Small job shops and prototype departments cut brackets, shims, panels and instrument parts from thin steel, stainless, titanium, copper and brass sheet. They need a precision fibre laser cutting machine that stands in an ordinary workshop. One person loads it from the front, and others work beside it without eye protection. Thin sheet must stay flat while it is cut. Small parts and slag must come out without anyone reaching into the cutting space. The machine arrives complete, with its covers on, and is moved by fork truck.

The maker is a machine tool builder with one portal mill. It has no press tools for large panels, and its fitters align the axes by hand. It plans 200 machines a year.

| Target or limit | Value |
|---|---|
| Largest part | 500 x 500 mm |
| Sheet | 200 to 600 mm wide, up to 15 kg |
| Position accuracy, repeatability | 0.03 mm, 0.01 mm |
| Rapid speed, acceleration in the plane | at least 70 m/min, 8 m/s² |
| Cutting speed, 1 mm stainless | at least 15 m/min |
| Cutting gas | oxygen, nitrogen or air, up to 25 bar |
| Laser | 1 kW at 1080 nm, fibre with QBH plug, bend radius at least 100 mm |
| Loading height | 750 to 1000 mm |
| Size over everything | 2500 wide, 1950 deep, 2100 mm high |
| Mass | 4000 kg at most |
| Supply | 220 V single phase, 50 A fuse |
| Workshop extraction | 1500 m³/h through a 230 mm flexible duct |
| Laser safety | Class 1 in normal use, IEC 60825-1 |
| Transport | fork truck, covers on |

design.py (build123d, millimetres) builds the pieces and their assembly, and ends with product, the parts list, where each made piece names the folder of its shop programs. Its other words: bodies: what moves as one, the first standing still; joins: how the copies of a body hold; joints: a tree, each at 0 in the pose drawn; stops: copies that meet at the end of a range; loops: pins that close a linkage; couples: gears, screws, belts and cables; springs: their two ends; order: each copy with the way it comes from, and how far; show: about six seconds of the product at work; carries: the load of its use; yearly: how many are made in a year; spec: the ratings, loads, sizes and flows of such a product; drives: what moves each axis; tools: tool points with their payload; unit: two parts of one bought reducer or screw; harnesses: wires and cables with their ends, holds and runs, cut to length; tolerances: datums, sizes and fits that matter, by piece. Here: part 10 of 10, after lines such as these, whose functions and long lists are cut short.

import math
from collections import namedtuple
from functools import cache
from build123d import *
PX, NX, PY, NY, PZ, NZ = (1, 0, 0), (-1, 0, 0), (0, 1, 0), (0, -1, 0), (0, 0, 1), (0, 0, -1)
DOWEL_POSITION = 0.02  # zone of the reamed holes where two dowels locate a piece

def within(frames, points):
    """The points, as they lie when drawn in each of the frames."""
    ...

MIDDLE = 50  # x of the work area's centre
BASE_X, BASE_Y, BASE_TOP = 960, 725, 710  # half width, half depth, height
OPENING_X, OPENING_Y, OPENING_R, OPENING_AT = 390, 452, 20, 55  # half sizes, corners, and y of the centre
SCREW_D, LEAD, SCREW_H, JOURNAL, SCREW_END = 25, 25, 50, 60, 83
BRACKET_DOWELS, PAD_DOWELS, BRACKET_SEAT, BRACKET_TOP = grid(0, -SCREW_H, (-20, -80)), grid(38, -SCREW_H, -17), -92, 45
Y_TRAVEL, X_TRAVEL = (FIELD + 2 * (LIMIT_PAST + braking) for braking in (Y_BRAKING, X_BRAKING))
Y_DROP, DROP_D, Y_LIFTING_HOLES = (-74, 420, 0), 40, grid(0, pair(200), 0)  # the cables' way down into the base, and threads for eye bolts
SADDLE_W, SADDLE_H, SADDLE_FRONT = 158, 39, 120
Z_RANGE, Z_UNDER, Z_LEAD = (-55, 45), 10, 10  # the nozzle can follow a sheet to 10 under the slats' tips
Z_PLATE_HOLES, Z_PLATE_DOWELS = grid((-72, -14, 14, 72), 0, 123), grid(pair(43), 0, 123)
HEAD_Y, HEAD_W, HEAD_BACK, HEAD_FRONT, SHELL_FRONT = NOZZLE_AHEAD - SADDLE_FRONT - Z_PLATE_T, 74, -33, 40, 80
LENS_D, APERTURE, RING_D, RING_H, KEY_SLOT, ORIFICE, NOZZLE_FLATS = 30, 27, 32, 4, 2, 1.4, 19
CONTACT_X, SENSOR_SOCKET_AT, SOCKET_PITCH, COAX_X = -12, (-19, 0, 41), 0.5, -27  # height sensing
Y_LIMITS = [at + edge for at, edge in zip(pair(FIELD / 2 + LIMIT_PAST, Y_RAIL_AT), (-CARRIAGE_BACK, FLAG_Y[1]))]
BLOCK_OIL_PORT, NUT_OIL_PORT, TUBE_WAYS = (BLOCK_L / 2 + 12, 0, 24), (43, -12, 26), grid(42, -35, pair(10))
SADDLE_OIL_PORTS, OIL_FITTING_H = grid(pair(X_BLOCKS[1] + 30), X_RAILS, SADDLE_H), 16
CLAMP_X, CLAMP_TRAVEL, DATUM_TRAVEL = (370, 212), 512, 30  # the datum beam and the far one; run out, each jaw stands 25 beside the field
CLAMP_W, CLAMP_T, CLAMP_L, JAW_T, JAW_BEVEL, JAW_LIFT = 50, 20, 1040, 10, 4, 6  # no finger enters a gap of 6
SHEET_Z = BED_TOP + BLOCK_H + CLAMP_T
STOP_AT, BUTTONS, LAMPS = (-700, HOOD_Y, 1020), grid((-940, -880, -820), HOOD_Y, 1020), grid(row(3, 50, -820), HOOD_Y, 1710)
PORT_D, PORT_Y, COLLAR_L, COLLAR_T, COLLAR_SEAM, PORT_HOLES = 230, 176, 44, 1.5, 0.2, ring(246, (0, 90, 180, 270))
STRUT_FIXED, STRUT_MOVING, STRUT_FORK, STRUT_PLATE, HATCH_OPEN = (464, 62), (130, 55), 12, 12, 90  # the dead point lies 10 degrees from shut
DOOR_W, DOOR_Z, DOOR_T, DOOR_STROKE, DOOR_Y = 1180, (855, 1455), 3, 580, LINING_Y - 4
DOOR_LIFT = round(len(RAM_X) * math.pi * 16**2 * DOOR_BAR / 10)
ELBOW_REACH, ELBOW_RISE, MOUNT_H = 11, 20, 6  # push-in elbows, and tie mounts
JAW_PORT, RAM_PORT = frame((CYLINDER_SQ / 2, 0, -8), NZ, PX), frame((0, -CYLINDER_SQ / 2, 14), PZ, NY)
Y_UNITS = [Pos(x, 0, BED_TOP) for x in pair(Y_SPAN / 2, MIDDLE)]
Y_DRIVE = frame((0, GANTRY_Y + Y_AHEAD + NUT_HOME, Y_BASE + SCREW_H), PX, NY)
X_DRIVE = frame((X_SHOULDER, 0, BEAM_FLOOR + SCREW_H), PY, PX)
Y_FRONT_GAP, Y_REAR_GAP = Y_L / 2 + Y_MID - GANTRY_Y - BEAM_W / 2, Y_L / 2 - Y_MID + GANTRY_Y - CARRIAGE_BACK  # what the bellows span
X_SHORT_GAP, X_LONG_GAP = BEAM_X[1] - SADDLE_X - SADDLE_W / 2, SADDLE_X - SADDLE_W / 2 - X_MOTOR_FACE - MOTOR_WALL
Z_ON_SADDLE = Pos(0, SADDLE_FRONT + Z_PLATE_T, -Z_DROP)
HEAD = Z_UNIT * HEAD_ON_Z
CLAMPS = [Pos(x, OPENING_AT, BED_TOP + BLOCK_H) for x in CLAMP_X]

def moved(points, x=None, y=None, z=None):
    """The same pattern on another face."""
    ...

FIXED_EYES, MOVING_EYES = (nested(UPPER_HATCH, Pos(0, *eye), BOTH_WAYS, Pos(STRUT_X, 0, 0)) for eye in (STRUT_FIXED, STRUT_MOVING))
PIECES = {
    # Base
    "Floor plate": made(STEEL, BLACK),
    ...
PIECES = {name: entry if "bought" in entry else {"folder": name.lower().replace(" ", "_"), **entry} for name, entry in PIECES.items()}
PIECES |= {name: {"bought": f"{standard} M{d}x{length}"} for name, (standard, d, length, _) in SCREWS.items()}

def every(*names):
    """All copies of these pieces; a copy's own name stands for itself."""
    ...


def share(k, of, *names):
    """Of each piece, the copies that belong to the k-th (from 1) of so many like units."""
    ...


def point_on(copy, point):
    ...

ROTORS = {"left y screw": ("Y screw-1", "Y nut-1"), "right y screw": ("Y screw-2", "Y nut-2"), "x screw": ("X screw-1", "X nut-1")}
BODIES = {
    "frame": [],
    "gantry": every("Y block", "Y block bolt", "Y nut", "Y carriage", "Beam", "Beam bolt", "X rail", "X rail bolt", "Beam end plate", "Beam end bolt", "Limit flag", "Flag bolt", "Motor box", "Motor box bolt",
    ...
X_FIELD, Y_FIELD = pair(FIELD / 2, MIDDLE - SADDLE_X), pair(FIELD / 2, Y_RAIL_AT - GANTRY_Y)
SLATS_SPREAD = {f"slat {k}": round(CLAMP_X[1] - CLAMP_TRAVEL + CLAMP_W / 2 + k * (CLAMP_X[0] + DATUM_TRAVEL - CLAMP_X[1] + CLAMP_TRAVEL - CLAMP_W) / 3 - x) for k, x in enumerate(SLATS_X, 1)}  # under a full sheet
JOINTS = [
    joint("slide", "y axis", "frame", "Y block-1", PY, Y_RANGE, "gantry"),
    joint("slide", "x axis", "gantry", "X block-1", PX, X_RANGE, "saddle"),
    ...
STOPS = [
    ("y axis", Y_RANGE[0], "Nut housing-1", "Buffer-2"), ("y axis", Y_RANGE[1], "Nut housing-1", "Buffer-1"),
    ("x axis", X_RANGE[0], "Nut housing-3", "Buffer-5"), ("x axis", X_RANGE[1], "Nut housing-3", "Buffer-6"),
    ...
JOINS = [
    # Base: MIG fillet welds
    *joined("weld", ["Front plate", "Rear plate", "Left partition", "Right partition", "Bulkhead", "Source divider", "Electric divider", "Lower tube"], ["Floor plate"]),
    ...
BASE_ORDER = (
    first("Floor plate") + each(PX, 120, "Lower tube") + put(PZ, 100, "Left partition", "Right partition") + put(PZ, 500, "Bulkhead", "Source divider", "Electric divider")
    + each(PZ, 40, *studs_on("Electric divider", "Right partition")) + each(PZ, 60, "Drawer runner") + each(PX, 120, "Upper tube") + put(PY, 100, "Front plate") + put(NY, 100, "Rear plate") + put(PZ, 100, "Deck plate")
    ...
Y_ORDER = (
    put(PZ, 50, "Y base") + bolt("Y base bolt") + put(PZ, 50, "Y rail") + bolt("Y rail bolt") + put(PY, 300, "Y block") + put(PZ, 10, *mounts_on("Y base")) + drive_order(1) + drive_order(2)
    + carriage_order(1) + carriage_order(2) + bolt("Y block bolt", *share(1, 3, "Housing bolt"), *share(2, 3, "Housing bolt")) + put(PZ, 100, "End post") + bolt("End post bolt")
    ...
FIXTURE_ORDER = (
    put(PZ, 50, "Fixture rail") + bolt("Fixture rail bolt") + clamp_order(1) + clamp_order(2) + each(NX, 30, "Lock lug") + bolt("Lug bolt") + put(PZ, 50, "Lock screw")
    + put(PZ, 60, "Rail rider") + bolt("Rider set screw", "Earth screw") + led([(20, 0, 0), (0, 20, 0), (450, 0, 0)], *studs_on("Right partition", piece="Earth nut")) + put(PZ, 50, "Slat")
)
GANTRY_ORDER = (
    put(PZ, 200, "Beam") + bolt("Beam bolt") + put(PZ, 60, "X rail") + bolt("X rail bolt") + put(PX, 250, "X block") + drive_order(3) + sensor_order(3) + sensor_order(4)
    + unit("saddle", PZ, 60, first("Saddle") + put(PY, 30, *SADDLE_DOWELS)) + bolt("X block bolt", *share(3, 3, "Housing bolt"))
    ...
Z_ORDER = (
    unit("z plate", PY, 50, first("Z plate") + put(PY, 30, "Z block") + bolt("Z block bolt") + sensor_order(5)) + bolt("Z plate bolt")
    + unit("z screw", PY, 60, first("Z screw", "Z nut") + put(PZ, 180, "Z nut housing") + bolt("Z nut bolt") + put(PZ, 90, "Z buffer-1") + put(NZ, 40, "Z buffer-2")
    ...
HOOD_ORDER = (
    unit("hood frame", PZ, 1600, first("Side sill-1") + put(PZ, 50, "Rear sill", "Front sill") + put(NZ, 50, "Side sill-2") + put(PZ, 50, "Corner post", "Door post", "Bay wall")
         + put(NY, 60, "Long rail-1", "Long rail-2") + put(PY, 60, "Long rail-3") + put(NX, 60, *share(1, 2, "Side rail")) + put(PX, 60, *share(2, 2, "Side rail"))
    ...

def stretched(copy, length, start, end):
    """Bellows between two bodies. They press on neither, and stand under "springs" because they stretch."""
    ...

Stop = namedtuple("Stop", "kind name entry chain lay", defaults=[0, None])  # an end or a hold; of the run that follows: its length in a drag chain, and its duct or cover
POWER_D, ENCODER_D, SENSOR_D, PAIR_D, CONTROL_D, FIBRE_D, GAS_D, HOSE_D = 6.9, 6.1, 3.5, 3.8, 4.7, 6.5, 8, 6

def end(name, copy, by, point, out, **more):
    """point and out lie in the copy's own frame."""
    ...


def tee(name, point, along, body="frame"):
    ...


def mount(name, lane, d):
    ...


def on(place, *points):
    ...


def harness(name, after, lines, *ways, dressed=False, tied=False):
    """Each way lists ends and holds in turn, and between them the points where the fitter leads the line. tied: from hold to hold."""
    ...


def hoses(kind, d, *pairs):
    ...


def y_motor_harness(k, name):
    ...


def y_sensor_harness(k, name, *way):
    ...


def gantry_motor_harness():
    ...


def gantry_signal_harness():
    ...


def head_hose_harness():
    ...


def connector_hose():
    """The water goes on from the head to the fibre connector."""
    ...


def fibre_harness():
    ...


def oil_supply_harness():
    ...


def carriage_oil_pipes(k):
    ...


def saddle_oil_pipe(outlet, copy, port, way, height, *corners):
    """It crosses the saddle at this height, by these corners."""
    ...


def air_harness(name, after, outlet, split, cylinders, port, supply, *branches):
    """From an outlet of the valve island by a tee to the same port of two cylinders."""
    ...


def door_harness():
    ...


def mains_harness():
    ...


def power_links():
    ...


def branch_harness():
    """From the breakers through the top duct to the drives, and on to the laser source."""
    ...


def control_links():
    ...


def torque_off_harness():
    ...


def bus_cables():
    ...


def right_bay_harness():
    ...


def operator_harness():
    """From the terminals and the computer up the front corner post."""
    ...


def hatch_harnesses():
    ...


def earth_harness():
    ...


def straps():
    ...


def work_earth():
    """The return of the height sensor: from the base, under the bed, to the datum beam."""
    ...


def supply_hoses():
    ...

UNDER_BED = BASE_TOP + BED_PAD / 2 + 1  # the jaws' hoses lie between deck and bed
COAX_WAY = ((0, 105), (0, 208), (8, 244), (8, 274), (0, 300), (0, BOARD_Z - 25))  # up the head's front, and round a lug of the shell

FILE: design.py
HARNESSES = [
    y_motor_harness(1, "Left Y motor"), y_motor_harness(2, "Right Y motor"), gantry_motor_harness(), gantry_signal_harness(),
    y_sensor_harness(1, "Rear Y sensor", *on(Y_UNITS[1], (150, Y_LIMITS[0] + 11, 44)), mount("guard 1", 0, SENSOR_D), mount("guard 2", 0, SENSOR_D), *on(Y_UNITS[1], (157, 410, 38), (130, 462, 28))),
    y_sensor_harness(2, "Front Y sensor", *on(Y_UNITS[1], (198, Y_LIMITS[1] + 18, 40), (228, 390, 12)), mount("groove", 0, SENSOR_D), *on(Y_UNITS[1], (134, Y_DROP[1], 10), (108, 432, 23))),
    harness("Height sensor", "Amplifier board-1", hoses("coax RG178", 1.8, ("nozzle", "board")),
            [end("nozzle", "Sensor socket-1", "SMA", (0, 0, 9), PZ, fitted_in_place=True), *on(HEAD, (-62, 0, 41), (-62, 30, 60), *((COAX_X + x, HEAD_FRONT + 2.5, z) for x, z in COAX_WAY)),
             Stop("ends", "board", {"board": "Amplifier board-1", "ref": "J2", "exit": NX})], dressed=True),
    head_hose_harness(), connector_hose(), fibre_harness(), oil_supply_harness(), *carriage_oil_pipes(1), *carriage_oil_pipes(2),
    *(saddle_oil_pipe(outlet, f"Oil fitting-{n}", (0, 0, OIL_FITTING_H), PZ, *way) for n, (outlet, *way) in enumerate(((2, 110, (-69.5, -20)), (3, 110, (-69.5, -5)), (0, 88), (4, 92)), 1)),
    saddle_oil_pipe(1, "X nut-1", NUT_OIL_PORT, NY, 95, (40, -15), (-32, -15)),
    air_harness("Datum jaw", "Slat-1", 0, tee("tee", (545, 160, 625), PZ), share(1, 2, "Clamp cylinder"), JAW_PORT, [],
                [(556, 176, 695), (520, 150, UNDER_BED), (450, 118, UNDER_BED), (418, 70, 722), (406, 5, 755)],
                [(566, 160, 695), (535, 205, UNDER_BED), (450, 266, UNDER_BED), (418, 314, 722), (406, 379, 755)]),
    air_harness("Movable jaw", "Slat-1", 1, tee("tee", *on(CLAMPS[1], (-10, -215, -10)), PY, "clamp beam"), share(2, 2, "Clamp cylinder"), JAW_PORT,
                [(558, 182, 692), (610, 140, UNDER_BED), (670, 0, UNDER_BED), (650, -400, UNDER_BED), (480, -520, UNDER_BED), (-90, -480, UNDER_BED), (-140, -420, UNDER_BED), (-115, -372, 725), mount("opening", 0, HOSE_D),
                 (85, -375, 735), (187, -320, 780), mount("clamp 1", 0, HOSE_D)],
                on(CLAMPS[1], (-12, -170, -24), (-22, -125, -70), (-32, -80, -70)),
                [*on(CLAMPS[1], (-20, -165, -9), (-47, -90, -9), (-47, -40, -9), (-14, 60, -9)), mount("clamp 2", 0, HOSE_D), *on(CLAMPS[1], (-12, 230, -24), (-22, 275, -70), (-32, 320, -70))]),
    door_harness(), mains_harness(), *power_links(), branch_harness(), *control_links(), torque_off_harness(), *bus_cables(), right_bay_harness(), operator_harness(), *hatch_harnesses(),
    earth_harness(), *straps(), work_earth(), *supply_hoses(),
]


def thrust(torque, lead):
    return round(torque * 2 * math.pi * 0.9 / lead * 1000)


# Each piece has its dowel holes reamed in one set-up, and their places are measured.
DOWEL_HOLES = {
    "Motor bracket": BRACKET_DOWELS,
    "Y base": within([Y_DRIVE], BRACKET_DOWELS),
    "Beam": within([X_DRIVE], BRACKET_DOWELS),
    "Z plate": Z_PLATE_DOWELS,
    "Saddle": moved(within([Z_ON_SADDLE], Z_PLATE_DOWELS), y=SADDLE_FRONT),
}

product = {
    "name": "Precision fibre laser cutting machine, 1 kW",
    "yearly": 200,
    "pieces": PIECES,
    "bodies": BODIES,
    "joins": JOINS,
    "joints": JOINTS,
    "stops": [{"joint": name, "at": end, "between": [a, b]} for name, end, a, b in STOPS],
    "loops": [{"between": [f"strut rod {k}", "frame"], "at": eye.position, "axis": PX} for k, eye in enumerate(FIXED_EYES, 1)],
    "couples": [
        *({"follows": name, "drive": axis, "ratio": sign * 360 / LEAD, "between": ROTORS[name], "unit": True} for name, axis, sign in zip(ROTORS, ("y axis", "y axis", "x axis"), (1, 1, -1))),
        {"follows": "z screw", "drive": "z axis", "ratio": -360 / Z_LEAD, "between": ["Z screw-1", "Z nut-1"], "unit": True},
        {"follows": "z motor", "drive": "z screw", "between": ["Motor pulley-1", "Screw pulley-1"], "belt": "Z belt-1"},
        {"follows": "focus screw", "drive": "focus", "ratio": -360, "between": ["Focus screw-1", "Focus nut-1"], "unit": True},
    ],
    "springs": [
        *(stretched(copy, Y_FRONT_GAP, "gantry", "frame") for copy in every("Y front bellows")),
        *(stretched(copy, Y_REAR_GAP, "gantry", "frame") for copy in every("Y rear bellows")),
        stretched("X short bellows-1", X_SHORT_GAP, "saddle", "gantry"),
        stretched("X long bellows-1", X_LONG_GAP, "saddle", "gantry"),
    ],
    "tolerances": {name: {"features": [{"at": place, "d": 6, "size": "H7", "position": DOWEL_POSITION} for place in places]} for name, places in DOWEL_HOLES.items()},
    "harnesses": HARNESSES,
    "drives": [
        # The gantry has a servo on each side; the rating is that of both. Rapid moves take 3200 rpm, a little over the motors' rated speed.
        {"joint": "y axis", "by": ["Servo case-1", "Servo shaft-1"], "rated": 2 * thrust(2.39, LEAD), "peak": 2 * thrust(7.16, LEAD), "speed": 1333, "brake": False},
        {"joint": "x axis", "by": ["Servo case-3", "Servo shaft-3"], "rated": thrust(2.39, LEAD), "peak": thrust(7.16, LEAD), "speed": 1333, "brake": False},
        {"joint": "z axis", "by": ["Z servo case-1", "Z servo shaft-1"], "rated": thrust(0.95 * 0.64, Z_LEAD), "peak": thrust(0.95 * 1.91, Z_LEAD), "speed": 500, "brake": True},
        {"joint": "focus", "by": ["Focus motor-1", "Focus screw-1"], "rated": 60, "peak": 90, "speed": 15, "brake": False},
        *({"joint": f"jaw {k}", "by": [f"Clamp cylinder-{2 * k}", f"Clamp rod-{2 * k}"], "rated": 680, "peak": 790, "speed": 50, "brake": False} for k in (1, 2)),
        {"joint": "loading door", "by": ["Door cylinder-1", "Door rod-1"], "rated": DOOR_LIFT, "peak": DOOR_LIFT, "speed": 250, "brake": False},  # without air, its pilot check valve holds it
    ],
    "tools": [
        {"on": "Nozzle-1", "at": HEAD.position, "payload_kg": 0},
        {"on": "Clamp beam-1", "at": [CLAMP_X[0], OPENING_AT, SHEET_Z], "payload_kg": 20},
    ],
    "carries": [{"on": every("Clamp beam"), "newtons": 200}, {"on": every("Slat"), "newtons": 200}],
    "order": BASE_ORDER + FIXTURE_ORDER + Y_ORDER + GANTRY_ORDER + Z_ORDER + HOOD_ORDER,
    "show": [
        {"move": {"main switch": 90, "latch 1": 90, "latch 2": 90}, "seconds": 0.4},
        {"move": {"loading door": -DOOR_STROKE, "upper hatch": HATCH_OPEN, "datum beam": DATUM_TRAVEL, "clamp beam": -CLAMP_TRAVEL, **SLATS_SPREAD, "x axis": X_FIELD[1], "y axis": Y_FIELD[1], "z axis": 40}, "seconds": 1.3},
        {"move": {"jaw 1": 1 - JAW_LIFT, "jaw 2": 1 - JAW_LIFT, "z axis": -43, "focus": -5}, "seconds": 0.4},
        {"move": {"x axis": X_FIELD[0]}, "seconds": 0.9},
        {"move": {"y axis": Y_FIELD[0]}, "seconds": 0.9},
        {"move": {"x axis": X_FIELD[1], "y axis": Y_FIELD[1]}, "seconds": 1.1},
        {"move": {"z axis": 40, "focus": 0, "jaw 1": 0, "jaw 2": 0}, "seconds": 0.5},
    ],
    "spec": {
        "size": [2200, 1750, 1870],
        "grams": 3500000,
        "volts": 220,
        "watts": 10650,
        "mates": [["Y rail-1", "rail 20"], ["Z rail-1", "rail 15"], ["Motor bracket-1", "servo 80 input"], ["Front panel-1", "22 hole", STOP_AT, PY], ["Gas block-1", "G1/8 port"],
                  ["Cylinder foot-1", "ISO mounting 32"], ["Water port-1", "G1/4 port"], ["Gas port-1", "G3/8 port"], ["Source port-1", "G1/2 port"]],
        # Each screw pushes its slide with the motor's rated torque (N mm); the two Y screws share the gantry.
        "work": [
            *({"drive": name, "by": "motor", "out": axis, "travel": travel, "newtons": 500, "rated": 2390} for name, axis, travel in zip(ROTORS, ("y axis", "y axis", "x axis"), (Y_TRAVEL, Y_TRAVEL, X_TRAVEL))),
            {"drive": "z motor", "by": "motor", "out": "z axis", "travel": Z_RANGE[1] - Z_RANGE[0], "newtons": 200, "rated": 640},
        ],
        "loads": [{"in": "Gas block-1", "bar": 25}, {"in": "Nozzle holder-1", "bar": 25}],
        "flows": [
            {"of": "nitrogen", "bar": 25, "in": point_on("Gas fitting-1", (ELBOW_RISE - 3, 0, ELBOW_REACH)), "out": point_on("Nozzle-1", (0, 0, 0.7)), "bore": ORIFICE},
            {"of": "water", "bar": 4, "in": point_on("Water fitting-1", (0, 0, 16)), "out": point_on("Water fitting-2", (0, 0, 16)), "bore": 4},
            {"of": "air", "bar": 0.02, "in": (MIDDLE, OPENING_AT, BASE_TOP), "out": point_on("Exhaust collar-1", (0, 0, COLLAR_L - 10)), "bore": 150},  # fume
        ],
    },
}
